**Hand-over after the visit to the college field-robotics group**

They want a small, rugged four-wheeled rover chassis, driven by radio, to carry their own sensor experiments on farm and forest tracks. Some will go to partner labs, so we should plan on 40 a year. Students will rewire it and repair it with hand tools, replacing one damaged piece at a time.

What they need:

- Payload: 2 kg. Their sensor plates exist already: flat, up to 126 mm long and 180 mm wide, with four M3 screws on 57 x 165 mm. The rear pair is 6 mm from the rear edge, and the mass sits over the screws.
- Payload connection: M12 A-coded plug, CAN and 1 A at battery voltage.
- Rover mass without payload: at most 4.5 kg.
- Transport box, inside: 400 x 380 x 140 mm.
- It must turn round in a 550 mm aisle between crops.
- Ground clearance: 40 mm, for roots and stones.
- Speed: 0.8 m/s on level grass with the payload, until the battery is flat.
- Slopes: 20 degrees in any direction with the payload. Stopped there, it should stay put.
- Running time: 45 minutes at a mean draw of 50 W. They own chargers for 11.1 V lithium packs.
- The battery and fuse must be changed from above with the payload in place. A stop button must be in reach from above too.
- Lights ahead for work at dusk.
- They run on dry days, but the grass is wet and the wheels throw mud.

Money: factory cost below 1,200 euros each, and no more than 500 euros for tooling that serves only this product.

On our side, we are a small machining and prototyping shop. We have no moulds or dies to spare for it, and one fitter will build them all.

## Design

## What the tracks ask of each wheel

I size at the mass limit: 4.5 kg plus 2 kg is 6.5 kg, or 64 N. The payload's screws centre 61 mm ahead of the middle, so with a balanced body the front axle carries 0.5 + (2/6.5) x 61/230 = 58%. That is 18.6 N a front wheel. For roots and stones I allow five times that.

- Climbing 20 degrees: 64 x sin 20 = 22 N, plus 6 N rolling on grass at a coefficient of 0.1. On a 60 mm radius that is 28 x 0.06 / 4 = 0.42 N m a wheel.
- Turning at friction 0.9: the tyres scrub sideways with up to 17 N at the ground.

## Turning in a 550 mm aisle

| Layout | Result |
|---|---|
| Steered front wheels | At 35 degrees of lock the rear axle's middle runs on a radius of 230 / tan 35 = 328 mm. That circle alone is 656 mm across. |
| Left and right wheels at different speeds | It spins on the spot. The diagonal over the tyres is 484 mm. |

The second wins, and needs no linkage. Wheelbase is 230 and track 274, so the overall size is 350 x 334 mm. There is no suspension: on rough ground a wheel may lift, and the other three still drive.

The price is scrub. On the spot, the average wheel needs 0.9 x 16 N x 230/358 x 0.06 m = 0.55 N m. I estimate 0.8 at the front wheels and 0.9 for the downhill pair on a steep bank, still to be tested.

## Four small motors, not two

One motor a side with a chain would have to give twice 0.42, or 0.84 N m, for the whole of a climb. The 37 mm brushed gearmotor gives 0.65 rated and 1.35 at the driver's 3.7 A limit, so two of them are not enough. A larger pair would also bring chains and tensioners into the students' wiring space.

Four gearmotors climb within their rating. Turning exceeds it briefly and stays under the peak. They lie across the body, with 54 mm left between facing ends for wires. Brushed motors also keep four costly brushless controllers out of the price.

From a flat 9.6 V pack they turn at 200 x 9.6/12 = 160 rpm unloaded, which is 1.0 m/s. Rolling drag takes about 6% of that.

## Keeping the wheel's load off the gearbox

Fixed straight to the gearbox, the wheel's middle would stand 34 mm beyond the end of the output boss. The 17 N of scrub, acting 60 mm below the axle, adds 1 N m of tilt on a plain bush.

Instead, an aluminium carrier reaches into the rim and holds one sealed double-row bearing, 15 x 24 x 7. Its middle is 13.5 mm from the tyre's. A brass hub turns in it and drives the wheel through the 12 mm hexagon of a model-truck wheel. That wheel is bought with its 120 x 60 tyre glued on, so no mould is needed.

An Oldham coupling joins shaft and hub, so misalignment loads them only through the disc's friction. At 1.35 N m its acetal tenons see about 121 N on 10 mm² each, or 12 MPa. The dog's D bore takes the torque; its set screw only holds it in place.

## A box that comes apart

A folded sheet tub costs less machining. But its edges take no threads, and one bent corner scraps the whole tub. I use four separate walls of 7.94 mm flat bar, joined by four identical posts. An M3 thread in the wall's edge has 2.5 mm of metal on each side. Dowels locate each joint, so the fitter needs no squaring jig. Pockets bring the walls down to 2 mm, and to 3 mm behind motors and lamps.

The floor is one folded sheet that rises at both ends. Its underside is 46 mm up, and its screw heads 44 mm.

## An open bay behind the payload

The deck is a flat frame with a 272 x 144 opening, 61% of the top. The payload's four threads lie at the front, and a full-size plate ends 5.5 mm ahead of the pack. Battery, plug, fuse and stop button stay open to the hand. Steel clinch nuts take the payload's screws, since those will be undone often. Set screws close four of the deck's other threads, but none of these: they would have to come out before the plate could go on.

The M12 socket sits in the left wall between the wheels, where the tyres protect the plug. The aerial above it folds along the wall, so it fits the box.

## Power, stopping and light

An 11.1 V, 5 Ah pack holds 55 Wh. At 80% use and 50 W it lasts 53 minutes. Four motors at 1.84 A plus 2 A for logic make 9.4 A, behind a 15 A fuse. The drive board's bridges shed heat through a soft pad into the floor.

The stop button cuts the motors and shorts their windings. Spring brakes on four motors would hold a slope, but they work against the cost aim, so I left them out. They must go in after all, released by a current that the stop button cuts too. On rough ground two wheels can carry nearly all the weight, so each brake must hold at least 64 x sin 20 x 0.06 / 2 = 0.66 N m at its wheel; their price, their draw and their room in the 54 mm between the motors are still to be worked out. Two LED lamps sit behind screwed windows at the front.

At the boards, every lead ends in a plug. Motors are fixed to the body, so no cable crosses a moving joint.

## Materials and processes for 40 a year

| Pieces | Material | Process, and what it asks |
|---|---|---|
| Walls, posts, bearing carriers | 6061-T6 | milled; round pocket corners, stock faces kept on the walls |
| Deck, floor, lamp plate, fascia | 5052-H32 | laser cut, floor bent; one thickness for the flat plates |
| Hubs | brass C360 | turned; hexagon and slot milled |
| Drive dogs | steel C45 | turned, broached, zinc plated |
| Coupling discs | acetal | milled |
| Battery tray, hub cap, diffusers | PETG | printed, no tooling |
| Windows | polycarbonate | routed |
| Pads and liners | silicone, foam | laser cut |
| Boards | FR4 | board house |
| Motors, bearings, wheels, pack, switches, plugs | – | bought |

## Building and servicing it

1. Front wall, two posts, lamp plate and fascia.
2. Each side wall with its motors, couplings and bearing carriers, slid onto the front dowels.
3. Rear wall with its posts and main switch.
4. Floor with battery tray and receiver, from below.
5. Lamps, boards, plugs, battery and fuse.
6. Deck with stop button, then wheels, hub cap and aerial.

A wheel comes off with one M4 screw. The rear right one has a snap-on cap, which is prised off first.

The wheel bearings are pressed onto their hubs, which hand tools can't do. So each rover comes with a spare hub, its bearing and snap ring already on; the model's parts don't include it yet. Once the carrier's snap ring is prised out, the old hub slides out and the spare slides in by hand. The old one comes back to our press for a new bearing.

## Check against the brief

| Target | Verdict |
|---|---|
| Payload plate and M12 connection | met: threads on 57 x 165 mm, CAN and 1 A at pack voltage; at five times 2 kg, 25 N a screw x 13.5 mm bends a 20 mm strip of the 2.28 mm deck to 19 MPa, against a yield of 193 |
| 4.5 kg | 3.3 kg estimated without the brakes; to be weighed with them |
| Box 400 x 380 x 140 | met: 350 x 334 x 120, aerial folded |
| 550 mm aisle | met: 484 about its middle; the payload draws the pivot forward, but even about the front axle a half-turn sweeps 335 + 177 = 512, which fits if it starts 80 mm off the aisle's middle and swings its tail through the wider side |
| 40 mm clearance | 44 under the screw heads on round tyres; how far the tyres flatten with the payload is to be tested |
| 0.8 m/s | met by calculation: about 0.95 on a flat pack |
| 20 degree slope | climbing torque met: 0.42 of 0.65 N m; standing nose down it stays upright while the common centre of mass is below (115 - 61 x 2/5.3) / tan 20 = 253 mm, at the estimated 3.3 kg; how much lower it must lie for a sudden stop downhill is to be worked out with their payload; grip on wet grass and motor heat in repeated turns to be tested |
| Stays put when stopped | missed: creeps at an estimated 0.06 m/s; it needs a chock under both lower wheels until the brakes are in |
| 45 minutes at 50 W | met by calculation: 53 with a fresh pack; the brakes' draw must fit within the 50 W |
| Battery, fuse and stop from above | met |
| Light at dusk | to be tested |
| Repair with hand tools, piece by piece | met once the spare hub is among the parts; a wheel bearing is changed together with its hub, from the spare |
| Wet grass and mud | bearing seals close the couplings; spray into the bay, where the motors lie, to be tested |
| Cost | not costed, neither the 1,200 euros nor the 500 for tooling, which includes the dogs' D broach; both must be priced before release; bought wheels, brushed motors, printed parts and no moulds serve it, the four brakes and the spare hub work against it |

The weak spots are my own trades. The open bay has drain holes but no protection from rain. One narrow bearing takes all of a wheel's tilt, so its life needs a test.

The model that follows has no brakes yet, and I won't release the rover until they are fitted and hold it, laden, on your 20 degree slope.

design.py (build123d, millimetres) builds the pieces and their assembly, and ends with product, the parts list, where each made piece names the folder of its shop programs. Its other words: bodies: what moves as one, the first standing still; joins: how the copies of a body hold; joints: a tree, each at 0 in the pose drawn; holds_by: the pair that keeps a setting, or hand, or load; flexible: thin and springy; stops: copies that meet at the end of a range; rolls: how it runs on the floor; cables: drawn only; order: each copy with the way it comes from, and how far; show: about six seconds of the product at work; along: threaded on before the wire is fixed; carries: the load of its use; yearly: how many are made in a year; spec: the ratings, loads, sizes and flows of such a product; drives: what moves each axis; tools: tool points with their payload; tolerances: datums, sizes and fits that matter, by piece. Part 1 of 2:

FILE: design.py
"""Four-wheel skid-steer rover: a screwed aluminium box with a gearmotor at each wheel.

Sizes are in the rover's own frame (x forward, y left, z up); HEADING stands it with its lamps toward -Y.
"""
from math import acos, cos, degrees, radians, sin, tan

from build123d import *


# ---- Stance
HEADING = Location((0, 0, 0), (0, 0, -90))
TYRE_D = 120
WHEELBASE, TRACK = 230, 274
AXLE_X, AXLE_Z = WHEELBASE / 2, TYRE_D / 2
CORNERS = [(1, 1), (1, -1), (-1, -1), (-1, 1)]  # front left, front right, rear right, rear left

# ---- Threads and their holes
M2, M3, M4 = 2, 3, 4
M2_CLEAR, M3_CLEAR, M4_CLEAR = 2.4, 3.4, 4.5
M3_DEPTH, M3_DEEP, M4_DEPTH = 6.8, 7.8, 9.5  # full thread in blind holes
TAP_LEAD = 2  # drilled beyond the thread, in pitches
PITCH = {M2: 0.4, M3: 0.5, M4: 0.7}
BUSH_D, SOCKET_D, ROCKER_D, BUSH_PLAY = 12, 16, 20, 0.2  # M12x1, M16x1.5 and M20x1 bushes of the panel parts
DOWEL_D, DOWEL_L, DOWEL_DEPTH, DOWEL_FIT = 3, 8, 4.5, 0.02  # ISO 2338, tight in a post and a slip fit in a wall

# ---- Box
BODY_L, BODY_W, TOP_Z = 320, 200, 114
SHEET = 2.28
WALL_T, POST = 7.94, 14  # the walls keep the faces of 5/16 inch flat bar
SKIN, THIN_SKIN = 3, 2  # left by the pockets: behind motors and lamps, and elsewhere
END_Z, SILL_Z = 60, 51  # lower edges of the end walls and of the side walls between the wheels
FLOOR_Z = 48
WALL_TOP = TOP_Z - SHEET
END_H, MID_Z = WALL_TOP - END_Z, (WALL_TOP + END_Z) / 2
SIDE_L, END_L = BODY_L - 2 * POST, BODY_W - 2 * POST
SIDE_Y, END_X = (BODY_W - WALL_T) / 2, (BODY_L - WALL_T) / 2  # middle planes of the walls
TOP_RAIL, LOW_RAIL, END_RAIL, RIB, POCKET_R = 11, 5, 11.5, 10, 6
SILL_X, SILL_RUN, OUTLINE_R = 76, 8, 10  # the wall drops to the floor behind each tyre
RAMP_X, RAMP_ANGLE, RAMP_GAP = 122, 30, 1  # floor and walls rise toward the ends
RAMP_RUN = (END_Z - FLOOR_Z) / tan(radians(RAMP_ANGLE))
RIB_X = 90
SIDE_SCREW_X, SPARE_X, END_SCREW_Y, SPARE_Y = (-138, -40, 40, 138), (-RIB_X, 0, RIB_X), (-81, 81), (-27, 27)
LONG_SCREW_Z, CROSS_SCREW_Z = 15, 7  # above and below the middle of a post
POST_R, POST_INSET = 2, 8.5  # an M4 thread at each end lets a post fit either way up: one takes the floor pan, a screw closes the other
POST_X, POST_Y = BODY_L / 2 - POST_INSET, BODY_W / 2 - POST_INSET

# ---- Top frame
OPENING_L, OPENING_W, OPENING_X, FRAME_R = 272, 144, 4, 1
LID_PITCH, LID_Y = 57, 82.5
LID_HOLES = [(OPENING_X + (i - 2.5) * LID_PITCH, s * LID_Y) for i in range(6) for s in (1, -1)]
LID_HOLES += [(OPENING_X + 2.5 * LID_PITCH, s * LID_Y / 2) for s in (1, -1)]
# A payload's flat base, up to 126 x 180, lies on the side rails ahead of the battery, from 6 behind the rear pair of its four screws;
# its mass stands over those four. Pack, straps, plug, fuse and stop button stay open to the hand from above
PAYLOAD_HOLES = LID_HOLES[6:10]
PAYLOAD_X = sum(x for x, _ in PAYLOAD_HOLES) / len(PAYLOAD_HOLES)
CLINCH_D, CLINCH_H, CLINCH_HOLE, CLINCH_SHANK = 6.3, 1.5, 4.2, 0.9  # steel nuts under those four
PLUGGED_HOLES, THREAD_PLUG_L = LID_HOLES[4:6] + LID_HOLES[10:12], 4  # bright set screws close four threads, flush with the deck; the payload's stay open
MAST_D, MAST_HOLES = 6, [(-146, 67), (-146, -67)]
BUTTON_AT, BUTTON_D = (-141, 46), 15  # its nut turns 2.4 clear of the rear wall
FRAME_SCREWS = [(x, s * SIDE_Y) for s in (1, -1) for x in SIDE_SCREW_X] + [(s * END_X, y) for s in (1, -1) for y in END_SCREW_Y]
SPARE_HOLES = [(x, s * SIDE_Y) for s in (1, -1) for x in SPARE_X] + [(s * END_X, y) for s in (1, -1) for y in SPARE_Y]

# ---- Floor pan
FLOOR_T, BEND_R = 1.9, 2
FLOOR_W, FLOOR_R = BODY_W - 1, 2
LIP_Y, LIP_H, RELIEF = BODY_W / 2 - WALL_T - 0.4, 12, 2  # upturned lips inside the side walls
DRAIN_D, DRAINS = 4, [(sx * 105, sy * 18) for sx, sy in CORNERS]
STANDOFF_D, STANDOFF_H = 4.2, 6  # self-clinching
UNDER_Z = FLOOR_Z - FLOOR_T

# ---- Lamps
LAMP_Y, WINDOW_W, WINDOW_H, WINDOW_T, WINDOW_R = 65, 50, 38, 2, 3
WINDOW_SCREW_W, WINDOW_SCREW_H = 44, 32
APERTURE_W, APERTURE_H, APERTURE_R = 42, 32, 5
FASCIA_W, FASCIA_H, FASCIA_R, FASCIA_SCREW_Y = 199, 48, 2, 36
LAMP_PLAY, LAMP_PORT, LAMP_PORT_R = 0.3, 14, 3.5
BOARD_T, LAMP_BOARD_T = 1.6, 1
DIFFUSER_H, DIFFUSER_FACE, DIFFUSER_WALL = 1.8, 0.6, 1.3
LAMP_PAD_T = 2.5  # soft gap filler; the window squeezes it to 2.04 once lamp plate and fascia have their powder coat
LAMP_SEAT = 2 * SHEET - LAMP_BOARD_T - DIFFUSER_H
LIGHTENING = (56, 36)  # opening in the lamp plate
FRONT_X = BODY_L / 2

# ---- Main switch on the rear wall; aerial and payload socket on the left wall, where the tyres stand 52 beyond them
SWITCH_AT = (-14, 83)  # across and up
AERIAL_Z, SOCKET_Z = 94, 70  # midway between the axles
NUT_AF, SOCKET_AF, ROCKER_AF, SMA_AF, NUT_T = 15, 19, 23, 8, 2.5
SOCKET_L, ROCKER_L = 12, 17  # threaded lengths
SOCKET_FLAT, SOCKET_HOLE_R = 7, 2.5  # a flat on the bush keeps the socket from turning in its D hole
M12, M12_DEPTH, M12_INSERT_D, DUST_CAP_T, DUST_CAP_L = 12, 8, 8.2, 4, 6  # the socket's M12x1 mouth and its screw cap
SMA_D, SMA_PITCH, SMA_L, SMA_HOLE, SMA_TAIL = 6.35, 25.4 / 36, 9.5, 6.5, 11  # RP-SMA bulkhead jack, 1/4-36 UNS
# The whip lies folded along the wall, and is swung up to stand above the deck. A branch folds it either way, short of both tyres
WHIP_GAP, WHIP_BASE_D, WHIP_BASE_L, WHIP_PIN, KNUCKLE_L, WHIP_D, WHIP_L = 2.8, 9, 5.2, 4, 6.8, 6, 55
WHIP_DROOP = degrees(acos((SOCKET_D + WHIP_D) / 2 / (AERIAL_Z - SOCKET_Z)))  # below level, until it meets the socket's cap

# ---- Gearmotor, 37 mm class: six M3 on a 31 circle, 6 mm D shaft 7 off centre in a 12 boss
GEARBOX_D, GEARBOX_L, CAN_D, CAN_L, ENCODER_L = 37, 24, 35, 31, 15
SHAFT_OFFSET, MOTOR_PCD, MOTOR_THREAD = 7, 31, 4.5
BOSS_D, BOSS_L, BOSS_HOLE = 12, 6, 12.1
SHAFT_D, SHAFT_PLAY, SHAFT_L, SHAFT_FLAT, FLAT_Z, SHAFT_ROOT = 6, 0.02, 22, 2.5, 7, 12
MOTOR_HOLES = [(MOTOR_PCD / 2 * cos(radians(a)), SHAFT_OFFSET + MOTOR_PCD / 2 * sin(radians(a))) for a in range(0, 360, 60)]
MOTOR_SCREWS = MOTOR_HOLES[:4]
MOTOR_Y = BODY_W / 2 - SKIN
MOTOR_END_Y = MOTOR_Y - GEARBOX_L - CAN_L - ENCODER_L

# ---- Oldham coupling: dog, disc and the hub's slot pass the torque, and keep side loads off the gearbox; heights are from the wall's outer face
COUPLING_D, DOG_L, DISC_T, END_FLOAT = 17, 10, 2.4, 0.3
SLOT_W, TENON_H, TENON_PLAY, SLOT_LEAD = 4, 2.5, 0.06, 0.3
DOG_BORE, SET_SCREW_L, SHAFT_ROOM = SHAFT_D + 0.04, 5, 7  # the broached bore lets flat seat on flat; disc and hub clear the shaft
DOG_Z = FLAT_Z - SKIN
DISC_Z = DOG_Z + DOG_L + END_FLOAT
HUB_Z = DISC_Z + DISC_T + END_FLOAT

# ---- Bearing carrier and hub. A sealed double-row 3802-2RS C3 inside the rim takes the wheel's load, thrust and tilting moment
BEARING_D, BEARING_BORE, BEARING_W = 24, 15, 7
JOURNAL_D = BEARING_BORE + 0.006  # middle of k6: only the turning ring is tight, the other slides into an H7 seat
RING_T, RING_W, RING_GAP, GROOVE_W = 1.2, 1.75, 3, 1.3  # snap rings SW 15 and SB 24
HUB_GROOVE_D, SEAT_GROOVE_D = 14.4, 24.8
CARRIER_D, CARRIER_T, NOSE_D, CARRIER_H = 43, 4, 28, 29.5
CAVITY_D, THROAT_D, THROAT_Z = 21.5, 18.5, 1  # the shoulder touches the outer ring only
RECESS_D, RECESS_DEPTH, SPIGOT_PLAY, SPIGOT_L = 21, 1.4, 0.1, 1.2  # the carrier's spigot in the side wall
LEAD_IN = 0.4
HUB_D, COLLAR_L, HUB_L, HUB_BORE_L = 14.9, 3, 19, 6.5
SEAT_Z = HUB_Z + COLLAR_L
RING_Z = SEAT_Z + BEARING_W
HEX_AF, HEX_L, HEX_CORNERS, HEX_PLAY, HEX_DEPTH = 12, 6, 13.2, 0.1, 5  # 12 mm model-car wheel hexagon

# ---- Wheel, bought with its tyre glued on; the corners of a section are (radius, distance from the middle plane, rounding)
RIM_W, LIP_D, LIP_T, DISH_D = 54, 65, 1.5, 56
BARREL_D, BEAD_W, BEAD_RIB_D, BEAD_RIB_T, DISH_R = 60, 4, 63, 1.5, 1
WEB_T, WEB_HOLE_D, WEB_PCD, WEB_HOLES = 8, 13, 38, 6
WEB_OUT = 2  # the dish's floor, outward from the middle plane
WEB_IN = WEB_OUT - WEB_T
WASHER_T = 0.8
CAP_D, CAP_T = 63, 1.5
CAP_SKIRT, CAP_WALL, CAP_PLAY = 6, 1.8, 0.2
LEGS, LEG_T, LEG_ARC = 3, 2.6, 70  # the cap's hooks reach through every second hole of the rim's web
BARB, BARB_LAND, BARB_IN, BARB_OUT = 0.8, 0.75, 30, 50  # the ramps' angles to the axis, on and off
PRY_W, PRY_H = 8, 0.75  # notch for a screwdriver under the brim
TREAD = [(TYRE_D / 2, 10, 80), (58.5, 28.6, 4), (51, 29.8, 0)]
CARCASS = [(57, 10, 80), (55.5, 29, 9), (43, 30.6, 14), (33, 26.5, 0)]
LUG_ROOT = [(51, 27.3, 0), (53.5, 24.7, 0), (55, 21, 0), (56, 10, 0)]
LINING = [(33, 21.5, 0), (43, 28.5, 10), (53.5, 27, 7), (55, 10, 78)]
FOAM = [(55, 10, 78), (53.5, 25, 7), (42, 25.5, 8), (BARREL_D / 2, 18, 0)]
LUGS, LUG_SLANT = 20, 28
LUG_ROWS = [(1.5, 7.5, 15), (10.5, 16.5, 15), (19.5, 31, 13)]  # inner edge, outer edge, length round the tyre

# ---- Battery, plug and fuse on their tray
BATTERY_AT, BATTERY_L, BATTERY_W, BATTERY_H, BATTERY_R = (-32, 36), 106, 32, 45, 3
TRAY_BASE, TRAY_WALL, TRAY_H, TRAY_PLAY, TRAY_R, PAD_T = 3.2, 2.4, 14, 2.5, 3, 2  # the play takes a soft pack's scatter and swelling
TRAY_LEAD, LINER, LINER_Z = 1.2, (24, 8, 3), 8.5  # chamfered mouth, and foam strips that centre the pack
STRAP_X, STRAP_W, STRAP_T, STRAP_PLAY = (-30, 42), 12, 1, 0.5  # from the battery's middle
BATTERY_Z = FLOOR_Z + TRAY_BASE + PAD_T
PLUG_AT, PLUG_HALF, PLUG_W, PLUG_H, PLUG_PITCH = (-72, -4, 102), 16, 16.5, 8, 8.5  # EC3, with finger room beside the pack
HOLDER_AT, HOLDER_L, HOLDER_W, HOLDER_H = (-14, 10, 84), 24, 10, 15
HOLDER_TAB, HOLDER_TAB_T, HOLDER_SCREW = 8, 2, 8.5
FUSE_L, FUSE_W, FUSE_H = 10.9, 3.8, 8.8  # mini blade fuse, ISO 8820-3 type F
BLADE_L, BLADE_W, BLADE_T, BLADE_GRIP = 7.5, 2.8, 0.8, 0.04
PILLAR_Y, PILLAR_L, PILLAR_HEAD, TIE_W, TIE_T, TIE_DROP = 6, 14, 8, 3.6, 1, 4.5
INSERT_D, INSERT_L, INSERT_HOLE, TRAY_BOSS_D = 4, 4, 6, 10  # heat-set M3
TIE_X = PLUG_AT[0] + PLUG_HALF / 2
TRAY_SCREWS = [(TIE_X, PILLAR_Y), (HOLDER_AT[0], PILLAR_Y), (TIE_X, 60), (22, 60)]

# ---- Boards; sockets and chips are placed from each board's middle
BOARD_Z, BOARD_R, BOARD_HOLE, BOARD_INSET = UNDER_Z + STANDOFF_H, 3, 3.2, 4.5
DRIVE_AT, DRIVE_SIZE = (-35, -50), (110, 74)
CONTROL_AT, CONTROL_SIZE = (60, -12), (60, 100)
BRAKE_X, BRIDGE_Y, BRIDGE_PITCH = (-7, 25), -15, 16  # each brake relay serves two bridges
BRIDGE_X = [x + s * BRIDGE_PITCH / 2 for x in BRAKE_X for s in (-1, 1)]  # rear right, rear left, front left, front right
MOTOR_SOCKETS = [(x + s * 6, 30) for x in BRAKE_X for s in (-1, 1)]
POWER_SOCKET, STOP_SOCKET, DRIVE_LINK = (-47, 14), (-48, -16), (9, -29)
CONTROL_LINK = (-23, -22)
ENCODER_SOCKETS = [(23, 28), (23, -28), (-23, 10), (-23, 28)]  # in the order of the corners
LAMP_SOCKETS, RADIO_SOCKET, CAN_SOCKET = [(24, 12), (24, -12)], (11, 44), (-9, 44)
SINK_SCREWS = [(-29, BRIDGE_Y), (44, BRIDGE_Y)]  # hold the board down on its pad
SINK_PAD = (58, 10, 5)  # soft gap filler, squeezed to 4.1 under the bridges: the floor pan is their heat sink
RECEIVER_AT, RECEIVER, TAPE_T, RECEIVER_PORTS = (74, 66), (30, 20, 8), 1, 10
AERIAL_D, AERIAL_X, AERIAL_L, AERIAL_LEAN = 1.2, 12, 48, 30  # its second aerial, a wire, stands in the open bay

# ---- Plugs on the leads: pitch, length beyond the end contacts, width, offset from the contacts, height of the socket
JST_VH, JST_XH, JST_PH, JST_PHD = (3.96, 2.3, 5.2, 1.4, 11.2), (2.5, 3.3, 4.2, 0.53, 7.1), (2, 2.3, 2.9, 0.55, 5.7), (2, 2.3, 3.4, 0, 5.7)
PLUG_DEPTH, PLUG_HEAD, PLUG_RIM, PIN_DROP = 3.5, 2, 0.8, 1
XT30_PITCH, XT30_W, XT30_SOCKET_H, XT30_H = 5, 5.2, 10.1, 9
LAMP_SOCKET_DROP = 1.2

# ---- Leads
POWER_D, MOTOR_D, SIGNAL_D, LOOM_D, LINK_D, RADIO_D, BUS_D, COAX_D = 3.5, 2, 1.4, 3, 5, 2.5, 3, 1.8
ROCKER_TABS, ROCKER_DEPTH, STOP_TABS, STOP_DEPTH, PAYLOAD_DEPTH = 14, 26, 5, 21, 9


def board_holes(size):
    return [(sx * (size[0] / 2 - BOARD_INSET), sy * (size[1] / 2 - BOARD_INSET)) for sx, sy in CORNERS]


DRIVE_HOLES, CONTROL_HOLES = board_holes(DRIVE_SIZE) + SINK_SCREWS, board_holes(CONTROL_SIZE)
STANDOFFS = [(at[0] + x, at[1] + y) for at, holes in ((DRIVE_AT, DRIVE_HOLES), (CONTROL_AT, CONTROL_HOLES)) for x, y in holes]
FLOOR_SCREWS = [(sx * RIB_X, sy * SIDE_Y) for sx, sy in CORNERS]
POST_POINTS = [(sx * POST_X, sy * POST_Y) for sx, sy in CORNERS]

# Tapped holes: mouth, way in, size, depth of thread
SIDE_TAPS = [((x, WALL_TOP - AXLE_Z, WALL_T / 2), (0, -1, 0), M3, M3_DEPTH) for x in SIDE_SCREW_X + SPARE_X]
SIDE_TAPS += [((s * RIB_X, FLOOR_Z - AXLE_Z, WALL_T / 2), (0, 1, 0), M3, M3_DEEP) for s in (1, -1)]
SIDE_TAPS += [((s * SIDE_L / 2, MID_Z - AXLE_Z + v * LONG_SCREW_Z, WALL_T / 2), (-s, 0, 0), M3, M3_DEEP) for s, v in CORNERS]
END_TAPS = [((y, END_H / 2, WALL_T / 2), (0, -1, 0), M3, M3_DEPTH) for y in END_SCREW_Y + SPARE_Y]
END_TAPS += [((s * END_L / 2, v * CROSS_SCREW_Z, WALL_T / 2), (-s, 0, 0), M3, M3_DEPTH) for s, v in CORNERS]
POST_TAPS = [((POST / 2 - POST_INSET, POST / 2 - POST_INSET, s * END_H / 2), (0, 0, -s), M4, M4_DEPTH) for s in (1, -1)]

# Dowel holes: mouth, way in, diameter
POST_LINE = (POST - WALL_T) / 2
SIDE_DOWELS = [((s * SIDE_L / 2, MID_Z - AXLE_Z, WALL_T / 2), (-s, 0, 0), DOWEL_D + DOWEL_FIT) for s in (1, -1)]
END_DOWELS = [((s * END_L / 2, 0, WALL_T / 2), (-s, 0, 0), DOWEL_D + DOWEL_FIT) for s in (1, -1)]
POST_DOWELS = [((-POST / 2, POST_LINE, 0), (1, 0, 0), DOWEL_D - DOWEL_FIT), ((POST_LINE, -POST / 2, 0), (0, 1, 0), DOWEL_D - DOWEL_FIT)]

FASCIA_SCREWS = [(s * FASCIA_SCREW_Y, v * LONG_SCREW_Z) for s, v in CORNERS]
CORNER_SCREWS = [(s * SIDE_Y, v * LONG_SCREW_Z) for s, v in CORNERS]
WINDOW_SCREWS = [(side * LAMP_Y + s * WINDOW_SCREW_W / 2, v * WINDOW_SCREW_H / 2) for side in (1, -1) for s, v in CORNERS]
SWITCH_HOLE = (SWITCH_AT[0], SWITCH_AT[1] - MID_Z)
AERIAL_HOLE, SOCKET_HOLE = (0, AERIAL_Z - AXLE_Z), (0, SOCKET_Z - AXLE_Z)

# Pockets in the walls' inner faces: x0, x1, y0, y1, skin
BAY_X = (RIB_X + RIB / 2, SIDE_L / 2 - END_RAIL)
POCKET_TOP = WALL_TOP - TOP_RAIL - AXLE_Z
BAY_LOW = FLOOR_Z - AXLE_Z - 2 * POCKET_R
SIDE_POCKETS = [(RIB / 2 - RIB_X, RIB_X - RIB / 2, SILL_Z + LOW_RAIL - AXLE_Z, POCKET_TOP, THIN_SKIN),
                (*BAY_X, BAY_LOW, POCKET_TOP, SKIN), (-BAY_X[1], -BAY_X[0], BAY_LOW, POCKET_TOP, SKIN)]
END_SPAN = (LOW_RAIL - END_H / 2, END_H / 2 - TOP_RAIL)
POCKET_END = END_L / 2 - END_RAIL
REAR_POCKETS = [(-POCKET_END, POCKET_END, *END_SPAN, THIN_SKIN)]
FRONT_POCKETS = [(RIB / 2 - FASCIA_SCREW_Y, FASCIA_SCREW_Y - RIB / 2, *END_SPAN, THIN_SKIN),
                 (FASCIA_SCREW_Y + RIB / 2, POCKET_END, *END_SPAN, SKIN), (-POCKET_END, -FASCIA_SCREW_Y - RIB / 2, *END_SPAN, SKIN)]
LAMP_PORT_Y = LAMP_Y - 3  # the lamp's plug clears the end rail

BELOW = (Align.CENTER, Align.CENTER, Align.MAX)
ABOVE = (Align.CENTER, Align.CENTER, Align.MIN)


def tapped_hole(size, depth):
    """A blind thread below the origin, with the tap drill's hole and point under it."""
    core = (size - PITCH[size]) / 2
    drilled = depth + TAP_LEAD * PITCH[size]
    with BuildPart() as hole:
        with BuildSketch(Plane.XZ):
            Polygon((0, 0), (0, -drilled - core / tan(radians(59))), (core, -drilled), (core, -depth), (size / 2, -depth), (size / 2, 0), align=None)
        revolve(axis=Axis.Z)
    return hole.part


def dowel_hole(d):
    """A blind reamed hole below the origin, with the drill's point under it."""
    with BuildPart() as hole:
        with BuildSketch(Plane.XZ):
            Polygon((0, 0), (0, -DOWEL_DEPTH - d / 2 / tan(radians(59))), (d / 2, -DOWEL_DEPTH), (d / 2, 0), align=None)
        revolve(axis=Axis.Z)
    return hole.part


def mouth(at, way):
    return Plane(at, z_dir=-Vector(way)).location


def pocket_floor(x0, x1, y0, y1, skin):
    with BuildSketch(Plane.XY.offset(skin)) as sketch:
        with Locations(((x0 + x1) / 2, (y0 + y1) / 2)):
            RectangleRounded(x1 - x0, y1 - y0, POCKET_R)
    return sketch.sketch


def side_outline():
    top, end, sill, low = (z - AXLE_Z for z in (WALL_TOP, END_Z, SILL_Z, FLOOR_Z))
    foot = RAMP_X - RAMP_GAP
    half = [(SILL_X, sill), (SILL_X + SILL_RUN, low), (foot, low), (foot + RAMP_RUN, end), (SIDE_L / 2, end), (SIDE_L / 2, top)]
    with BuildSketch() as sketch:
        Polygon(*half, *[(-x, y) for x, y in half[::-1]], align=None)
        fillet(sketch.vertices().filter_by_position(Axis.X, 1 - SIDE_L / 2, SIDE_L / 2 - 1), OUTLINE_R)
    return sketch.sketch


def make_side_wall():
    """Outer face at z = 0, axles on y = 0."""
    with BuildPart() as wall:
        extrude(side_outline(), WALL_T)
        for pocket in SIDE_POCKETS:
            extrude(pocket_floor(*pocket), WALL_T, mode=Mode.SUBTRACT)
        with Locations((AXLE_X, 0), (-AXLE_X, 0)):
            Hole(BOSS_HOLE / 2)
            Cylinder(RECESS_D / 2, RECESS_DEPTH, align=ABOVE, mode=Mode.SUBTRACT)
            with Locations(*MOTOR_SCREWS):
                Hole(M3_CLEAR / 2)
        add([mouth(at, way) * tapped_hole(size, depth) for at, way, size, depth in SIDE_TAPS], mode=Mode.SUBTRACT)
        add([mouth(at, way) * dowel_hole(d) for at, way, d in SIDE_DOWELS], mode=Mode.SUBTRACT)
    return wall.part


def socket_bush(play=0):
    """The payload socket's bush, its flat toward -y."""
    with BuildSketch() as sketch:
        Circle((SOCKET_D + play) / 2)
        with Locations((0, -SOCKET_FLAT - (SOCKET_D + play) / 2)):
            Rectangle(SOCKET_D, SOCKET_D, mode=Mode.SUBTRACT)
        fillet(sketch.vertices().group_by(Axis.Y)[0], SOCKET_HOLE_R)
    return sketch.sketch


def make_left_side_wall():
    """A side wall with holes for the aerial and the payload socket."""
    with BuildPart() as wall:
        add(make_side_wall())
        with Locations(AERIAL_HOLE):
            Hole(SMA_HOLE / 2)
        extrude(Pos(*SOCKET_HOLE) * socket_bush(BUSH_PLAY), THIN_SKIN, mode=Mode.SUBTRACT)
    return wall.part


def end_wall(pockets):
    with BuildPart() as wall:
        Box(END_L, END_H, WALL_T, align=ABOVE)
        for pocket in pockets:
            extrude(pocket_floor(*pocket), WALL_T, mode=Mode.SUBTRACT)
        add([mouth(at, way) * tapped_hole(size, depth) for at, way, size, depth in END_TAPS], mode=Mode.SUBTRACT)
        add([mouth(at, way) * dowel_hole(d) for at, way, d in END_DOWELS], mode=Mode.SUBTRACT)
    return wall.part


def make_front_wall():
    with BuildPart() as wall:
        add(end_wall(FRONT_POCKETS))
        with BuildSketch():
            with Locations((LAMP_PORT_Y, 0), (-LAMP_PORT_Y, 0)):
                RectangleRounded(LAMP_PORT, LAMP_PORT, LAMP_PORT_R)
        extrude(amount=SKIN, mode=Mode.SUBTRACT)
        with Locations(*FASCIA_SCREWS):
            Hole(M3 / 2)
    return wall.part


def make_rear_wall():
    with BuildPart() as wall:
        add(end_wall(REAR_POCKETS))
        with Locations(SWITCH_HOLE):
            Hole((ROCKER_D + BUSH_PLAY) / 2)
    return wall.part


def make_corner_post():
    """The outer corner is at +x, +y; turned over, one post serves all four corners."""
    with BuildPart() as post:
        Box(POST, POST, END_H)
        fillet(post.edges().filter_by(Axis.Z).sort_by(lambda e: e.center().X + e.center().Y)[-1], POST_R)
        with BuildSketch(Plane.YZ):
            with Locations((POST_LINE, LONG_SCREW_Z), (POST_LINE, -LONG_SCREW_Z)):
                Circle(M3_CLEAR / 2)
        extrude(amount=POST, both=True, mode=Mode.SUBTRACT)
        with BuildSketch(Plane.XZ):
            with Locations((POST_LINE, CROSS_SCREW_Z), (POST_LINE, -CROSS_SCREW_Z)):
                Circle(M3_CLEAR / 2)
        extrude(amount=POST, both=True, mode=Mode.SUBTRACT)
        add([mouth(at, way) * tapped_hole(size, depth) for at, way, size, depth in POST_TAPS], mode=Mode.SUBTRACT)
        add([mouth(at, way) * dowel_hole(d) for at, way, d in POST_DOWELS], mode=Mode.SUBTRACT)
    return post.part


def make_top_frame():
    with BuildPart() as frame:
        with BuildSketch() as plan:
            Rectangle(BODY_L, END_L)
            Rectangle(SIDE_L, BODY_W)
            with Locations((OPENING_X, 0)):
                Rectangle(OPENING_L, OPENING_W, mode=Mode.SUBTRACT)
            fillet(plan.vertices(), FRAME_R)
            with Locations(*[(sx * (BODY_L - POST) / 2, sy * (BODY_W - POST) / 2) for sx, sy in CORNERS]):
                RectangleRounded(POST, POST, FRAME_R, mode=Mode.SUBTRACT)
        extrude(amount=SHEET)
        with Locations(*FRAME_SCREWS, *SPARE_HOLES):
            Hole(M3_CLEAR / 2)
        with Locations(*LID_HOLES):
            Hole(M3 / 2)
        with Locations(*PAYLOAD_HOLES):
            Hole(CLINCH_HOLE / 2)
        with Locations(*MAST_HOLES):
            Hole(MAST_D / 2)
        with Locations(BUTTON_AT):
            Hole((BUSH_D + BUSH_PLAY) / 2)
    return frame.part


def make_floor_pan():
    """Underside at z = 0: a ramp and a tail at each end, a lip along each side."""
    rise, shift, outer = END_Z - FLOOR_Z, FLOOR_T * tan(radians(RAMP_ANGLE / 2)), BEND_R + FLOOR_T
    half = [(RAMP_X + shift, 0), (RAMP_X + shift + RAMP_RUN, rise), (BODY_L / 2, rise),
            (BODY_L / 2, rise + FLOOR_T), (RAMP_X + RAMP_RUN, rise + FLOOR_T), (RAMP_X, FLOOR_T)]
    with BuildPart() as pan:
        with BuildSketch(Plane.XZ) as side:
            Polygon(*half, *[(-x, z) for x, z in half[::-1]], align=None)
            for (x, z), r in ((half[0], outer), (half[1], BEND_R), (half[4], outer), (half[5], BEND_R)):
                fillet([v for v in side.vertices() if abs(abs(v.X) - x) + abs(v.Y - z) < 0.01], r)
        extrude(amount=FLOOR_W / 2, both=True)
        fillet(pan.edges().filter_by(Axis.Z), FLOOR_R)
        with BuildSketch():
            with GridLocations(1, 2 * (LIP_Y - outer) + LIP_H, 1, 2):
                Rectangle(2 * (SILL_X + RELIEF), LIP_H)
            with GridLocations(2 * SILL_X + RELIEF, 2 * (LIP_Y - outer), 2, 2):
                Circle(RELIEF / 2)
        extrude(amount=FLOOR_T, mode=Mode.SUBTRACT)
        with BuildSketch(Plane.YZ):
            with Locations((0, LIP_H)):
                RectangleRounded(2 * LIP_Y, 2 * LIP_H, outer)
                RectangleRounded(2 * (LIP_Y - FLOOR_T), 2 * (LIP_H - FLOOR_T), BEND_R, mode=Mode.SUBTRACT)
            with Locations((0, 2 * LIP_H)):
                Rectangle(BODY_W, 2 * LIP_H, mode=Mode.SUBTRACT)
        extrude(amount=SILL_X, both=True)
        for points, d in ((FLOOR_SCREWS + TRAY_SCREWS, M3_CLEAR), (POST_POINTS, M4_CLEAR), (STANDOFFS, STANDOFF_D), (DRAINS, DRAIN_D)):
            with Locations(*points):
                Hole(d / 2)
    return pan.part


def front_plate(width, height, window_screw_d):
    with BuildPart() as plate:
        with BuildSketch():
            RectangleRounded(width, height, FASCIA_R)
            with Locations((LAMP_Y, 0), (-LAMP_Y, 0)):
                RectangleRounded(APERTURE_W, APERTURE_H, APERTURE_R, mode=Mode.SUBTRACT)
        extrude(amount=SHEET)
        with Locations(*FASCIA_SCREWS, *CORNER_SCREWS):
            Hole(M3_CLEAR / 2)
        with Locations(*WINDOW_SCREWS):
            Hole(window_screw_d / 2)
    return plate.part


def make_lamp_plate():
    with BuildPart() as plate:
        add(front_plate(BODY_W, END_H, M2_CLEAR))
        with BuildSketch():
            RectangleRounded(*LIGHTENING, APERTURE_R)
        extrude(amount=SHEET, mode=Mode.SUBTRACT)
    return plate.part


def make_fascia():
    return front_plate(FASCIA_W, FASCIA_H, M2)


def make_window():
    with BuildPart() as pane:
        with BuildSketch():
            RectangleRounded(WINDOW_W, WINDOW_H, WINDOW_R)
        extrude(amount=WINDOW_T)
        with GridLocations(WINDOW_SCREW_W, WINDOW_SCREW_H, 2, 2):
            Hole(M2_CLEAR / 2)
    return pane.part


def lamp_outline(inset=0):
    gap = LAMP_PLAY + inset
    with BuildSketch() as sketch:
        RectangleRounded(APERTURE_W - 2 * gap, APERTURE_H - 2 * gap, APERTURE_R - gap)
    return sketch.sketch


def make_diffuser():
    """An opal cup whose rim stands on the lamp board."""
    with BuildPart() as cup:
        extrude(lamp_outline(), DIFFUSER_H)
        extrude(lamp_outline(DIFFUSER_WALL), DIFFUSER_H - DIFFUSER_FACE, mode=Mode.SUBTRACT)
    return cup.part


def make_lamp_board():
    with BuildPart() as board:
        extrude(lamp_outline(), LAMP_BOARD_T)
    return board.part


def make_lamp_pad():
    """Thermal pad between lamp board and front wall."""
    with BuildPart() as pad:
        with BuildSketch():
            add(lamp_outline())
            RectangleRounded(LAMP_PORT + 2 * (LAMP_Y - LAMP_PORT_Y), LAMP_PORT, LAMP_PORT_R, mode=Mode.SUBTRACT)
        extrude(amount=LAMP_PAD_T)
    return pad.part


def make_bearing_carrier():
    """Its face on the wall is at z = 0. Wall, carrier and the bearing's seals shut the coupling and the gearbox's bush in."""
    with BuildPart() as carrier:
        with Locations((0, SHAFT_OFFSET)):
            Cylinder(CARRIER_D / 2, CARRIER_T, align=ABOVE)
        Cylinder(NOSE_D / 2, CARRIER_H, align=ABOVE)
        Cylinder((RECESS_D - SPIGOT_PLAY) / 2, SPIGOT_L, align=BELOW)
        Hole(THROAT_D / 2)
        for d, z, height in ((CAVITY_D, THROAT_Z, CARRIER_H), (BEARING_D, SEAT_Z, CARRIER_H), (SEAT_GROOVE_D, RING_Z, GROOVE_W)):
            with Locations((0, 0, z)):
                Cylinder(d / 2, height, align=ABOVE, mode=Mode.SUBTRACT)
        rounds = carrier.edges().filter_by(GeomType.CIRCLE).group_by(Axis.Z)
        chamfer([rounds[0].sort_by(SortBy.RADIUS)[-1], rounds[-1].sort_by(SortBy.RADIUS)[0]], LEAD_IN)
        with Locations(*MOTOR_SCREWS):
            Hole(M3_CLEAR / 2)
    return carrier.part


def cross_slot():
    """A slot of the coupling along x, below z = 0."""
    half = SLOT_W / 2
    side = [(half, -TENON_H), (half, -SLOT_LEAD), (half + SLOT_LEAD, 0)]
    with BuildPart() as slot:
        with BuildSketch(Plane.YZ):
            Polygon(*side, *[(-y, z) for y, z in side[::-1]], align=None)
        extrude(amount=COUPLING_D, both=True)
    return slot.part


def make_drive_dog():
    """Its D bore stops on the end of the shaft's flat, toward -y. The set screw, on the far side, presses flat on flat and carries no torque."""
    with BuildPart() as dog:
        Cylinder(COUPLING_D / 2, DOG_L, align=ABOVE)
        with BuildSketch() as bore:
            Circle(DOG_BORE / 2)
            with Locations((0, -SHAFT_FLAT - SHAFT_D / 2)):
                Rectangle(SHAFT_D, SHAFT_D, mode=Mode.SUBTRACT)
        extrude(amount=DOG_L, mode=Mode.SUBTRACT)
        add(Pos(0, 0, DOG_L) * cross_slot(), mode=Mode.SUBTRACT)
        with BuildSketch(Plane.XZ):
            with Locations((0, DOG_L / 2)):
                Circle(M3 / 2)
        extrude(amount=-COUPLING_D, mode=Mode.SUBTRACT)
    return dog.part


def make_coupling_disc():
    """The tenon below z = 0 runs in the dog; the one above, across it, in the hub."""
    with BuildPart() as disc:
        with Locations((0, 0, DISC_T / 2)):
            Cylinder(COUPLING_D / 2, DISC_T + 2 * TENON_H)
        for z, way, turn in ((0, -1, 0), (DISC_T, 1, 90)):
            with BuildSketch(Plane.XY.offset(z)):
                Circle(COUPLING_D)
                Rectangle(3 * COUPLING_D, SLOT_W - TENON_PLAY, rotation=turn, mode=Mode.SUBTRACT)
            extrude(amount=way * TENON_H, mode=Mode.SUBTRACT)
        Hole(SHAFT_ROOM / 2)
    return disc.part


def hexagon(across_flats):
    with BuildSketch() as sketch:
        RegularPolygon(across_flats / 2, 6, major_radius=False)
    return sketch.sketch


def make_hub():
    """Coupling end at z = 0; then collar, bearing journal, ring groove and hexagon."""
    bore, collar, journal, groove, body, tip = (d / 2 for d in (SHAFT_ROOM, COUPLING_D, JOURNAL_D, HUB_GROOVE_D, HUB_D, HEX_CORNERS))
    ring, shoulder = COLLAR_L + BEARING_W, HUB_L - HEX_L
    with BuildPart() as hub:
        with BuildSketch(Plane.XZ):
            Polygon((bore, 0), (collar, 0), (collar, COLLAR_L), (journal, COLLAR_L), (journal, ring), (groove, ring), (groove, ring + GROOVE_W),
                    (body, ring + GROOVE_W), (body, shoulder - LEAD_IN), (body - LEAD_IN, shoulder), (tip, shoulder), (tip, HUB_L - LEAD_IN),
                    (tip - LEAD_IN, HUB_L), (M4 / 2, HUB_L), (M4 / 2, HUB_BORE_L + (bore - M4 / 2) / tan(radians(59))), (bore, HUB_BORE_L), align=None)
        revolve(axis=Axis.Z)
        with BuildSketch(Plane.XY.offset(HUB_L)):
            Circle(HUB_D)
            add(hexagon(HEX_AF), mode=Mode.SUBTRACT)
        extrude(amount=-HEX_L, mode=Mode.SUBTRACT)
        add(Rot(180, 0, 90) * cross_slot(), mode=Mode.SUBTRACT)
    return hub.part


def make_rim():
    """Middle plane at z = 0, the deep dish toward +z."""
    edge, barrel, dish = RIM_W / 2, BARREL_D / 2, DISH_D / 2
    bead = edge - LIP_T - BEAD_W
    half = [(barrel, bead - BEAD_RIB_T), (BEAD_RIB_D / 2, bead - BEAD_RIB_T), (BEAD_RIB_D / 2, bead), (barrel, bead),
            (barrel, edge - LIP_T), (LIP_D / 2, edge - LIP_T), (LIP_D / 2, edge - LEAD_IN), (LIP_D / 2 - LEAD_IN, edge),
            (dish + LEAD_IN, edge), (dish, edge - LEAD_IN)]
    with BuildPart() as rim:
        with BuildSketch(Plane.XZ) as section:
            Polygon(*half, (dish, WEB_OUT), (M4_CLEAR / 2, WEB_OUT), (M4_CLEAR / 2, WEB_IN), (dish, WEB_IN), *[(r, -z) for r, z in half[::-1]], align=None)
            fillet([v for v in section.vertices() if v.X > M4_CLEAR and abs(v.Y) <= WEB_T], DISH_R)
        revolve(axis=Axis.Z)
        extrude(Plane.XY.offset(WEB_IN) * hexagon(HEX_AF + HEX_PLAY), HEX_DEPTH, mode=Mode.SUBTRACT)
        with PolarLocations(WEB_PCD / 2, WEB_HOLES):
            Hole(WEB_HOLE_D / 2)
    return rim.part


def cap_leg():
    """A hook about the axis of a hole in the rim's web, on its +x side. The barb's back meets the far edge of the hole."""
    hole, edge = WEB_HOLE_D / 2, WEB_IN - RIM_W / 2
    back, run_out, run_in = hole - CAP_PLAY, 1 / tan(radians(BARB_OUT)), 1 / tan(radians(BARB_IN))
    crest = edge - BARB * run_out
    tip = crest - BARB_LAND - 2 * BARB * run_in
    with BuildPart() as leg:
        with BuildSketch(Plane.XZ.rotated((0, 0, -LEG_ARC / 2))):
            Polygon((back - LEG_T, 0), (back - LEG_T, tip), (hole - BARB, tip), (hole + BARB, crest - BARB_LAND), (hole + BARB, crest),
                    (back, edge + CAP_PLAY * run_out), (back, -CAP_SKIRT), (back + CAP_WALL, -CAP_SKIRT), (back + CAP_WALL, 0), align=None)
        revolve(axis=Axis.Z, revolution_arc=LEG_ARC)
    return leg.part


def make_hub_cap():
    """Its shoulder is at z = 0; the skirt below it centres the cap, and three long hooks hold it."""
    skirt, edge = DISH_D / 2 - CAP_PLAY, CAP_D / 2
    with BuildPart() as cap:
        with BuildSketch(Plane.XZ):
            Polygon((0, 0), (skirt - CAP_WALL, 0), (skirt - CAP_WALL, -CAP_SKIRT), (skirt - LEAD_IN, -CAP_SKIRT), (skirt, LEAD_IN - CAP_SKIRT), (skirt, 0),
                    (edge, 0), (edge, CAP_T - LEAD_IN), (edge - LEAD_IN, CAP_T), (0, CAP_T), align=None)
        revolve(axis=Axis.Z)
        with BuildSketch():
            with Locations((-edge, 0)):
                Rectangle(2 * (edge - DISH_D / 2), PRY_W)
        extrude(amount=PRY_H, mode=Mode.SUBTRACT)
        with PolarLocations(WEB_PCD / 2, LEGS):
            add(cap_leg())
    return cap.part


def wheel_ring(half):
    """A ring whose section is the same on both sides of the wheel's middle plane."""
    corners = half + [(r, -a, blend) for r, a, blend in half[::-1]]
    with BuildPart() as ring:
        with BuildSketch(Plane.XZ) as section:
            Polygon(*[corner[:2] for corner in corners], align=None)
            for r, a, blend in corners:
                if blend:
                    fillet(section.vertices().sort_by_distance((r, a, 0))[0], blend)
        revolve(axis=Axis.Z)
    return ring.part


def make_tyre():
    """Monster-truck tyre with six staggered rows of chevron lugs."""
    flange, seat = RIM_W / 2 - LIP_T, BARREL_D / 2
    bead = [(CARCASS[-1][0], flange, 0), (seat, flange, 0), (seat, flange - BEAD_W, 0)]
    band, lugs = Rot(0, 0, 180) * wheel_ring(TREAD + LUG_ROOT), []
    for row, (near, far, length) in enumerate(LUG_ROWS):
        lean = (far - near) / 2 * tan(radians(LUG_SLANT))
        with BuildPart() as lug:
            if row < len(LUG_ROWS) - 1:
                with BuildSketch(Plane.YZ):
                    Polygon((-length / 2 - lean, near), (length / 2 - lean, near), (length / 2 + lean, far), (lean - length / 2, far), align=None)
                extrude(amount=TYRE_D)
            else:  # the shoulder lugs end square
                with BuildSketch(Plane.XY.offset(near)):
                    Polygon((0, 0), (TYRE_D, -length), (TYRE_D, length), align=None)
                extrude(amount=far - near)
            add(band, mode=Mode.INTERSECT)
        for side, shape in enumerate((lug.part, lug.part.mirror(Plane.XY))):
            lugs += [Rot(0, 0, (i + (row + side) / 2) * 360 / LUGS) * shape for i in range(LUGS)]
    with BuildPart() as tyre:
        add(wheel_ring(CARCASS + bead + LINING))
        add(lugs)
    return tyre.part


def make_tyre_insert():
    return wheel_ring(FOAM)


def make_gearmotor():
    """Gearbox and motor can; mounting face at z = 0, output on the axis."""
    with BuildPart() as motor:
        with Locations((0, SHAFT_OFFSET)):
            Cylinder(GEARBOX_D / 2, GEARBOX_L, align=BELOW)
            Cylinder(CAN_D / 2, GEARBOX_L + CAN_L, align=BELOW)
        Cylinder((BOSS_D - 0.04) / 2, BOSS_L, align=ABOVE)
        chamfer(motor.edges().group_by(Axis.Z)[-1] + motor.edges().group_by(Axis.Z)[0], LEAD_IN)
        Hole(SHAFT_D / 2 + 0.02, SHAFT_ROOT + 0.1)
        with Locations(*MOTOR_HOLES):
            Cylinder(M3 / 2, MOTOR_THREAD, align=BELOW, mode=Mode.SUBTRACT)
    return motor.part


def make_encoder():
    with BuildPart() as cap:
        with Locations((0, SHAFT_OFFSET, -GEARBOX_L - CAN_L)):
            Cylinder(CAN_D / 2, ENCODER_L, align=BELOW)
        fillet(cap.edges().sort_by(Axis.Z)[0], 2)
    return cap.part


def make_output_shaft():
    with BuildPart() as shaft:
        with Locations((0, 0, -SHAFT_ROOT)):
            Cylinder((SHAFT_D - SHAFT_PLAY) / 2, SHAFT_ROOT + SHAFT_L, align=ABOVE)
        chamfer(shaft.edges().sort_by(Axis.Z)[-1], LEAD_IN)
        with Locations((0, -SHAFT_FLAT - 1, FLAT_Z)):
            Box(SHAFT_D, 2, SHAFT_L, align=ABOVE, mode=Mode.SUBTRACT)
    return shaft.part


def make_battery_tray():
    """Origin under the battery's middle. Two pillars beside it carry the plug and the fuse holder."""
    x0, y0 = BATTERY_AT
    length, width = BATTERY_L + 2 * TRAY_PLAY, BATTERY_W + 2 * TRAY_PLAY
    plug_top, holder_top = PLUG_AT[2] - PLUG_H / 2 - FLOOR_Z, HOLDER_AT[2] - FLOOR_Z
    foot_y, head_y, neck = PILLAR_Y - PLUG_W / 2 - y0, PLUG_AT[1] - PLUG_W / 2 - y0, plug_top - PILLAR_HEAD
    leaning = [(foot_y, 0), (foot_y, neck - (foot_y - head_y)), (head_y, neck), (head_y, plug_top)]
    channel = STRAP_T + STRAP_PLAY
    with BuildPart() as tray:
        with BuildSketch():
            RectangleRounded(length + 2 * TRAY_WALL, width + 2 * TRAY_WALL, TRAY_R + TRAY_WALL)
            with Locations((TIE_X - x0, foot_y / 2), (HOLDER_AT[0] - x0, foot_y / 2)):
                Rectangle(PILLAR_L, -foot_y)
            with Locations(*[(x - x0, y - y0 - TRAY_BOSS_D / 2) for x, y in TRAY_SCREWS[2:]]):
                SlotCenterToCenter(TRAY_BOSS_D, TRAY_BOSS_D, rotation=90)
        extrude(amount=TRAY_H)
        with BuildSketch(Plane.YZ.offset(TIE_X - x0)):
            Polygon(*[(y + PLUG_W, z) for y, z in leaning], *leaning[::-1], align=None)
        extrude(amount=PILLAR_L / 2, both=True)
        with Locations((TIE_X - x0, PLUG_AT[1] - y0, plug_top - TIE_DROP)):
            Box(TIE_W + 2 * STRAP_PLAY, PLUG_W, TIE_T + STRAP_PLAY, align=BELOW, mode=Mode.SUBTRACT)
        with Locations((HOLDER_AT[0] - x0, PILLAR_Y - y0)):
            Box(PILLAR_L, PLUG_W, holder_top, align=ABOVE)
        with BuildSketch(Plane.XY.offset(TRAY_BASE)):
            RectangleRounded(length, width, TRAY_R)
        extrude(amount=TRAY_H - TRAY_BASE, mode=Mode.SUBTRACT)
        chamfer(tray.edges(Select.LAST).group_by(Axis.Z)[-1], TRAY_LEAD)
        with Locations(*[(x, 0) for x in STRAP_X]):
            Box(STRAP_W + 2 * STRAP_PLAY, BATTERY_W, channel, align=ABOVE, mode=Mode.SUBTRACT)
            with GridLocations(1, BATTERY_W + channel, 1, 2):
                Box(STRAP_W + 2 * STRAP_PLAY, channel, TRAY_BASE, align=ABOVE, mode=Mode.SUBTRACT)
        with Locations(*[(x - x0, y - y0) for x, y in TRAY_SCREWS], (HOLDER_AT[0] - x0, HOLDER_AT[1] - HOLDER_SCREW - y0, holder_top - INSERT_HOLE)):
            Cylinder(INSERT_D / 2, INSERT_HOLE, align=ABOVE, mode=Mode.SUBTRACT)
    return tray.part


def soft_strip(length, width, thickness):
    with BuildPart() as strip:
        with BuildSketch():
            RectangleRounded(length, width, 1)
        extrude(amount=thickness)
    return strip.part


def make_tray_liner():
    return soft_strip(*LINER)


def make_battery_pad():
    with BuildPart() as pad:
        with BuildSketch():
            RectangleRounded(BATTERY_L - 2, BATTERY_W - 2, TRAY_R)
        extrude(amount=PAD_T)
    return pad.part


def make_battery():
    with BuildPart() as pack:
        Box(BATTERY_L, BATTERY_W, BATTERY_H, align=ABOVE)
        fillet(pack.edges(), BATTERY_R)
    return pack.part


def band_round(width, height, radius, thickness, breadth):
    """A closed band about X, drawn tight over something of that width whose upper edges are round."""
    with BuildPart() as band:
        for grow, mode in ((thickness, Mode.ADD), (0, Mode.SUBTRACT)):
            with BuildSketch(Plane.YZ) as section:
                with Locations((0, height / 2)):
                    Rectangle(width + 2 * grow, height + 2 * grow)
                fillet(section.vertices().group_by(Axis.Y)[-1], radius + grow)
            extrude(amount=breadth / 2, both=True, mode=mode)
    return band.part


def make_battery_strap():
    return band_round(BATTERY_W, TRAY_BASE - STRAP_T - STRAP_PLAY + PAD_T + BATTERY_H, BATTERY_R, STRAP_T, STRAP_W)


def make_plug_tie():
    return band_round(PLUG_W, TIE_DROP + PLUG_H, PLUG_H / 2, TIE_T, TIE_W)


def make_plug_half():
    """Half of the EC3 pair, from the mating face at x = 0 to the leads."""
    with BuildPart() as plug:
        with BuildSketch(Plane.YZ):
            with GridLocations(PLUG_PITCH, 1, 2, 1):
                Circle(PLUG_H / 2)
            Rectangle(PLUG_PITCH, PLUG_H - 3)
        extrude(amount=PLUG_HALF)
    return plug.part


def make_fuse_holder():
    with BuildPart() as holder:
        Box(HOLDER_L, HOLDER_W, HOLDER_H, align=ABOVE)
        fillet(holder.edges().filter_by(Axis.X).group_by(Axis.Z)[-1], 2)
        with BuildSketch():
            with Locations((0, -HOLDER_SCREW / 2)):
                SlotCenterToCenter(HOLDER_SCREW, HOLDER_TAB, rotation=90)
        extrude(amount=HOLDER_TAB_T)
        with Locations((0, -HOLDER_SCREW)):
            Hole(M3_CLEAR / 2)
        with Locations((0, 0, HOLDER_H)):
            with GridLocations(FUSE_L - BLADE_W, 1, 2, 1):
                Box(BLADE_W, BLADE_T - BLADE_GRIP, BLADE_L, align=BELOW, mode=Mode.SUBTRACT)
    return holder.part


def make_fuse():
    with BuildPart() as fuse:
        Box(FUSE_L, FUSE_W, FUSE_H, align=ABOVE)
        chamfer(fuse.edges().group_by(Axis.Z)[-1], 0.5)
        with GridLocations(FUSE_L - BLADE_W, 1, 2, 1):
            Box(BLADE_W, BLADE_T, BLADE_L, align=BELOW)
    return fuse.part


def bare_board(size, holes):
    with BuildPart() as board:
        with BuildSketch():
            RectangleRounded(*size, BOARD_R)
        extrude(amount=BOARD_T)
        with Locations(*holes):
            Hole(BOARD_HOLE / 2)
    return board.part


def make_drive_board():
    return bare_board(DRIVE_SIZE, DRIVE_HOLES)

def make_controller_board():
    return bare_board(CONTROL_SIZE, CONTROL_HOLES)


def make_plug(family, contacts, rows=1):
    """A crimp housing; the rim of its socket is at z = 0."""
    pitch, ends, width, offset, _ = family
    length = (contacts - 1) * pitch + ends
    with BuildPart() as plug:
        with Locations((0, -offset)):
            Box(length, width, PLUG_DEPTH, align=BELOW)
            Box(length + 2 * PLUG_RIM, width + 2 * PLUG_RIM, PLUG_HEAD, align=ABOVE)
        with GridLocations(pitch, pitch, contacts, rows):
            Hole(min(pitch / 2 - 0.25, MOTOR_D / 2) if rows == 1 else 0.5)
    return plug.part


def make_power_plug():
    """XT30; the flat end keys it. The rim of its socket is at z = 0."""
    with BuildPart() as plug:
        with BuildSketch() as section:
            Rectangle(XT30_W, XT30_PITCH + XT30_W)
            chamfer(section.vertices().group_by(Axis.Y)[-1], 1.3)
        extrude(amount=XT30_H)
        with GridLocations(1, XT30_PITCH, 1, 2):
            Hole(POWER_D / 2 + 0.05)
    return plug.part


def make_sink_pad():
    return soft_strip(*SINK_PAD)


def make_receiver():
    with BuildPart() as case:
        Box(*RECEIVER, align=ABOVE)
        fillet(case.edges().filter_by(Axis.Z), 2)
        chamfer(case.edges().group_by(Axis.Z)[-1], 0.8)
        with Locations(Location((AERIAL_X, RECEIVER_PORTS / 2, RECEIVER[2] - AERIAL_D), (0, -AERIAL_LEAN, 0))):
            Cylinder(AERIAL_D / 2, AERIAL_L, align=ABOVE)
    return case.part


def make_aerial_socket():
    """The face that bears on the panel is at z = 0."""
    with BuildPart() as socket:
        extrude(hexagon(SMA_AF), -NUT_T)
        Cylinder(COAX_D, SMA_TAIL, align=BELOW)
        Cylinder(SMA_D / 2, SMA_L, align=ABOVE)
    return socket.part


def make_aerial_base():
    """Coupling nut and swivel pin."""
    with BuildPart() as base:
        Cylinder(WHIP_BASE_D / 2, WHIP_BASE_L, align=ABOVE)
        Cylinder(WHIP_PIN / 2, WHIP_BASE_L + KNUCKLE_L / 2, align=ABOVE)
        Cylinder(SMA_D / 2, SMA_L - THIN_SKIN - WHIP_GAP, align=ABOVE, mode=Mode.SUBTRACT)
    return base.part


def make_aerial():
    """Knuckle on z = 0, the whip toward +x."""
    with BuildPart() as aerial:
        Cylinder(WHIP_BASE_D / 2, KNUCKLE_L, align=ABOVE)
        with BuildSketch(Plane.YZ):
            with Locations((0, KNUCKLE_L / 2)):
                Circle(WHIP_D / 2)
        extrude(amount=WHIP_L)
        fillet(aerial.edges().sort_by(Axis.X)[-1], 2)
        Cylinder(WHIP_PIN / 2, KNUCKLE_L / 2, align=ABOVE, mode=Mode.SUBTRACT)
    return aerial.part


def make_receiver_tape():
    with BuildPart() as tape:
        Box(RECEIVER[0] - 2, RECEIVER[1] - 2, TAPE_T, align=ABOVE)
    return tape.part


def make_stop_switch():
    """Panel face at z = 0."""
    with BuildPart() as switch:
        Cylinder(BUTTON_D / 2, 0.8, align=ABOVE)
        Cylinder(BUSH_D / 2, 12, align=BELOW)
        Cylinder(5, 17, align=BELOW)
        with GridLocations(1, STOP_TABS, 1, 2):
            Box(2.8, 0.8, STOP_DEPTH, align=BELOW)
        Hole(4, 4)
    return switch.part


def make_stop_button():
    with BuildPart() as button:
        with Locations((0, 0, 0.8)):
            Cylinder(BUTTON_D / 2, 1.2, align=ABOVE)
            Cylinder(4, 4.8, align=BELOW)
        fillet(button.edges().sort_by(Axis.Z)[-1], 0.8)
    return button.part


def make_main_switch():
    """Panel face at z = 0."""
    with BuildPart() as switch:
        Cylinder(ROCKER_AF / 2, 2, align=ABOVE)
        chamfer(switch.edges().sort_by(Axis.Z)[-1], 1)
        Cylinder(ROCKER_D / 2, ROCKER_L, align=BELOW)
        with GridLocations(1, ROCKER_TABS, 1, 2):
            Box(4.8, 0.8, ROCKER_DEPTH, align=BELOW)
        with Locations(Location((0, 0, -1), (11, 0, 0))):
            Cylinder(8, 5, align=ABOVE)
    return switch.part


def make_payload_socket():
    """M12 A-coded female, IEC 61076-2-101, so that no live pin lies open; the face that bears on the panel is at z = 0."""
    with BuildPart() as socket:
        extrude(hexagon(SOCKET_AF), -3)
        Cylinder(5, PAYLOAD_DEPTH, align=BELOW)
        extrude(socket_bush(), SOCKET_L)
        with BuildSketch(Plane.XY.offset(SOCKET_L)):
            Circle(M12 / 2)
            Circle(M12_INSERT_D / 2, mode=Mode.SUBTRACT)
            Circle(0.6)
            with PolarLocations(2.5, 4, 45):
                Circle(0.6)
        extrude(amount=-M12_DEPTH, mode=Mode.SUBTRACT)
    return socket.part


def make_socket_cap():
    """Keeps the tyres' spray out of the socket while no payload is plugged in; its shoulder is at z = 0."""
    with BuildPart() as cap:
        Cylinder(SOCKET_D / 2, DUST_CAP_T, align=ABOVE)
        chamfer(cap.edges().sort_by(Axis.Z)[-1], LEAD_IN)
        Cylinder(M12 / 2, DUST_CAP_L, align=BELOW)
        Cylinder(M12_INSERT_D / 2 + BUSH_PLAY, DUST_CAP_L, align=BELOW, mode=Mode.SUBTRACT)
    return cap.part


def make_nut(across_flats, bore):
    with BuildPart() as nut:
        extrude(hexagon(across_flats), NUT_T)
        Hole(bore / 2)
    return nut.part


def make_ring(outside, bore, height):
    with BuildPart() as ring:
        Cylinder(outside / 2, height, align=ABOVE)
        Hole(bore / 2)
    return ring.part


def make_snap_ring(outside):
    with BuildPart() as ring:
        add(make_ring(outside, outside - 2 * RING_W, RING_T))
        Box(RING_GAP, outside, RING_T, align=(Align.CENTER, Align.MIN, Align.MIN), mode=Mode.SUBTRACT)
    return ring.part


def make_dowel():
    with BuildPart() as pin:
        Cylinder(DOWEL_D / 2, DOWEL_L, align=ABOVE)
        chamfer(pin.edges().filter_by(GeomType.CIRCLE), 0.3)
    return pin.part


def make_clinch_nut():
    with BuildPart() as nut:
        Cylinder(CLINCH_D / 2, CLINCH_H, align=ABOVE)
        Cylinder(CLINCH_HOLE / 2, CLINCH_SHANK, align=BELOW)
        Hole(M3 / 2)
    return nut.part


def make_insert():
    with BuildPart() as insert:
        Cylinder(INSERT_D / 2, INSERT_L, align=BELOW)
        Hole(M3 / 2)
    return insert.part


def make_screw(size, length):
    """ISO 7380 button head; M2 is an ISO 7045 pan head."""
    head, high, land, crown = {M2: (4, 1.6, 0.7, 2.4), M3: (5.7, 1.65, 0.25, 2.5), M4: (7.6, 2.2, 0.33, 3.2)}[size]
    with BuildPart() as screw:
        with BuildSketch(Plane.XZ):
            with BuildLine():
                Polyline((crown / 2, high), (0, high), (0, -length), (size * 0.38, -length), (size / 2, size * 0.12 - length), (size / 2, 0), (head / 2, 0), (head / 2, land))
                RadiusArc((head / 2, land), (crown / 2, high), -head * 0.55)
            make_face()
        revolve(axis=Axis.Z)
        with BuildSketch(Plane.XY.offset(high)):
            if size == M2:
                Rectangle(2, 0.5)
                Rectangle(0.5, 2)
            else:
                add(hexagon(size / 2 + 0.5))
        extrude(amount=-0.6 * high, mode=Mode.SUBTRACT)
    return screw.part


def make_set_screw(length):
    with BuildPart() as screw:
        Cylinder(M3 / 2, length, align=BELOW)
        chamfer(screw.edges().sort_by(Axis.Z)[0], 0.35)
        extrude(hexagon(1.5), -1.5, mode=Mode.SUBTRACT)
    return screw.part


def facing(at, out, x_dir=None):
    """A place whose z points along out; on upright faces its y points up."""
    return HEADING * Plane(at, x_dir or ((1, 0, 0) if out[2] else Vector(0, 0, 1).cross(Vector(out))), out).location


def upright(x, y, z, turn=0):
    return HEADING * Location((x, y, z), (0, 0, turn))


def axles(y):
    """The four axles at that distance from the middle, z outward."""
    return [facing((sx * AXLE_X, sy * y, AXLE_Z), (0, sy, 0)) for sx, sy in CORNERS]


def front(depth, y=0, z=0):
    return facing((FRONT_X + depth, y, MID_Z + z), (1, 0, 0))


def on_carriers(z):
    return axles(BODY_W / 2 + z)


def rear(depth, at):
    return facing((-FRONT_X - depth, *at), (-1, 0, 0))


def on_left_wall(depth, z):
    return facing((0, BODY_W / 2 + depth, z), (0, 1, 0))


def from_below(x, y, z):
    return facing((x, y, z), (0, 0, -1))


BOARD_TOP = BOARD_Z + BOARD_T
SINK_AT = (DRIVE_AT[0] + sum(BRAKE_X) / 2, DRIVE_AT[1] + BRIDGE_Y)
POCKET_X, POCKET_Y = BATTERY_L / 2 + TRAY_PLAY, BATTERY_W / 2 + TRAY_PLAY
LINER_WAYS = [(1, 0), (0, 1), (-1, 0), (0, -1)]
HOLDER_SCREW_AT = (HOLDER_AT[0], HOLDER_AT[1] - HOLDER_SCREW)


def socket_rim(board, at, height):
    return Vector(board[0] + at[0], board[1] + at[1], BOARD_TOP + height)


POWER_IN, STOP_IN = socket_rim(DRIVE_AT, POWER_SOCKET, XT30_SOCKET_H), socket_rim(DRIVE_AT, STOP_SOCKET, JST_XH[-1])
MOTOR_OUT = [socket_rim(DRIVE_AT, MOTOR_SOCKETS[i], JST_VH[-1]) for i in (2, 3, 0, 1)]
LINK_ENDS = [socket_rim(DRIVE_AT, DRIVE_LINK, JST_PHD[-1]), socket_rim(CONTROL_AT, CONTROL_LINK, JST_PHD[-1])]
ENCODER_IN = [socket_rim(CONTROL_AT, at, JST_XH[-1]) for at in ENCODER_SOCKETS]
LAMP_OUT = [socket_rim(CONTROL_AT, at, JST_PH[-1]) for at in LAMP_SOCKETS]
LAMP_IN = [Vector(FRONT_X + LAMP_SEAT - JST_PH[-1], s * LAMP_PORT_Y, MID_Z - s * LAMP_SOCKET_DROP) for s in (1, -1)]
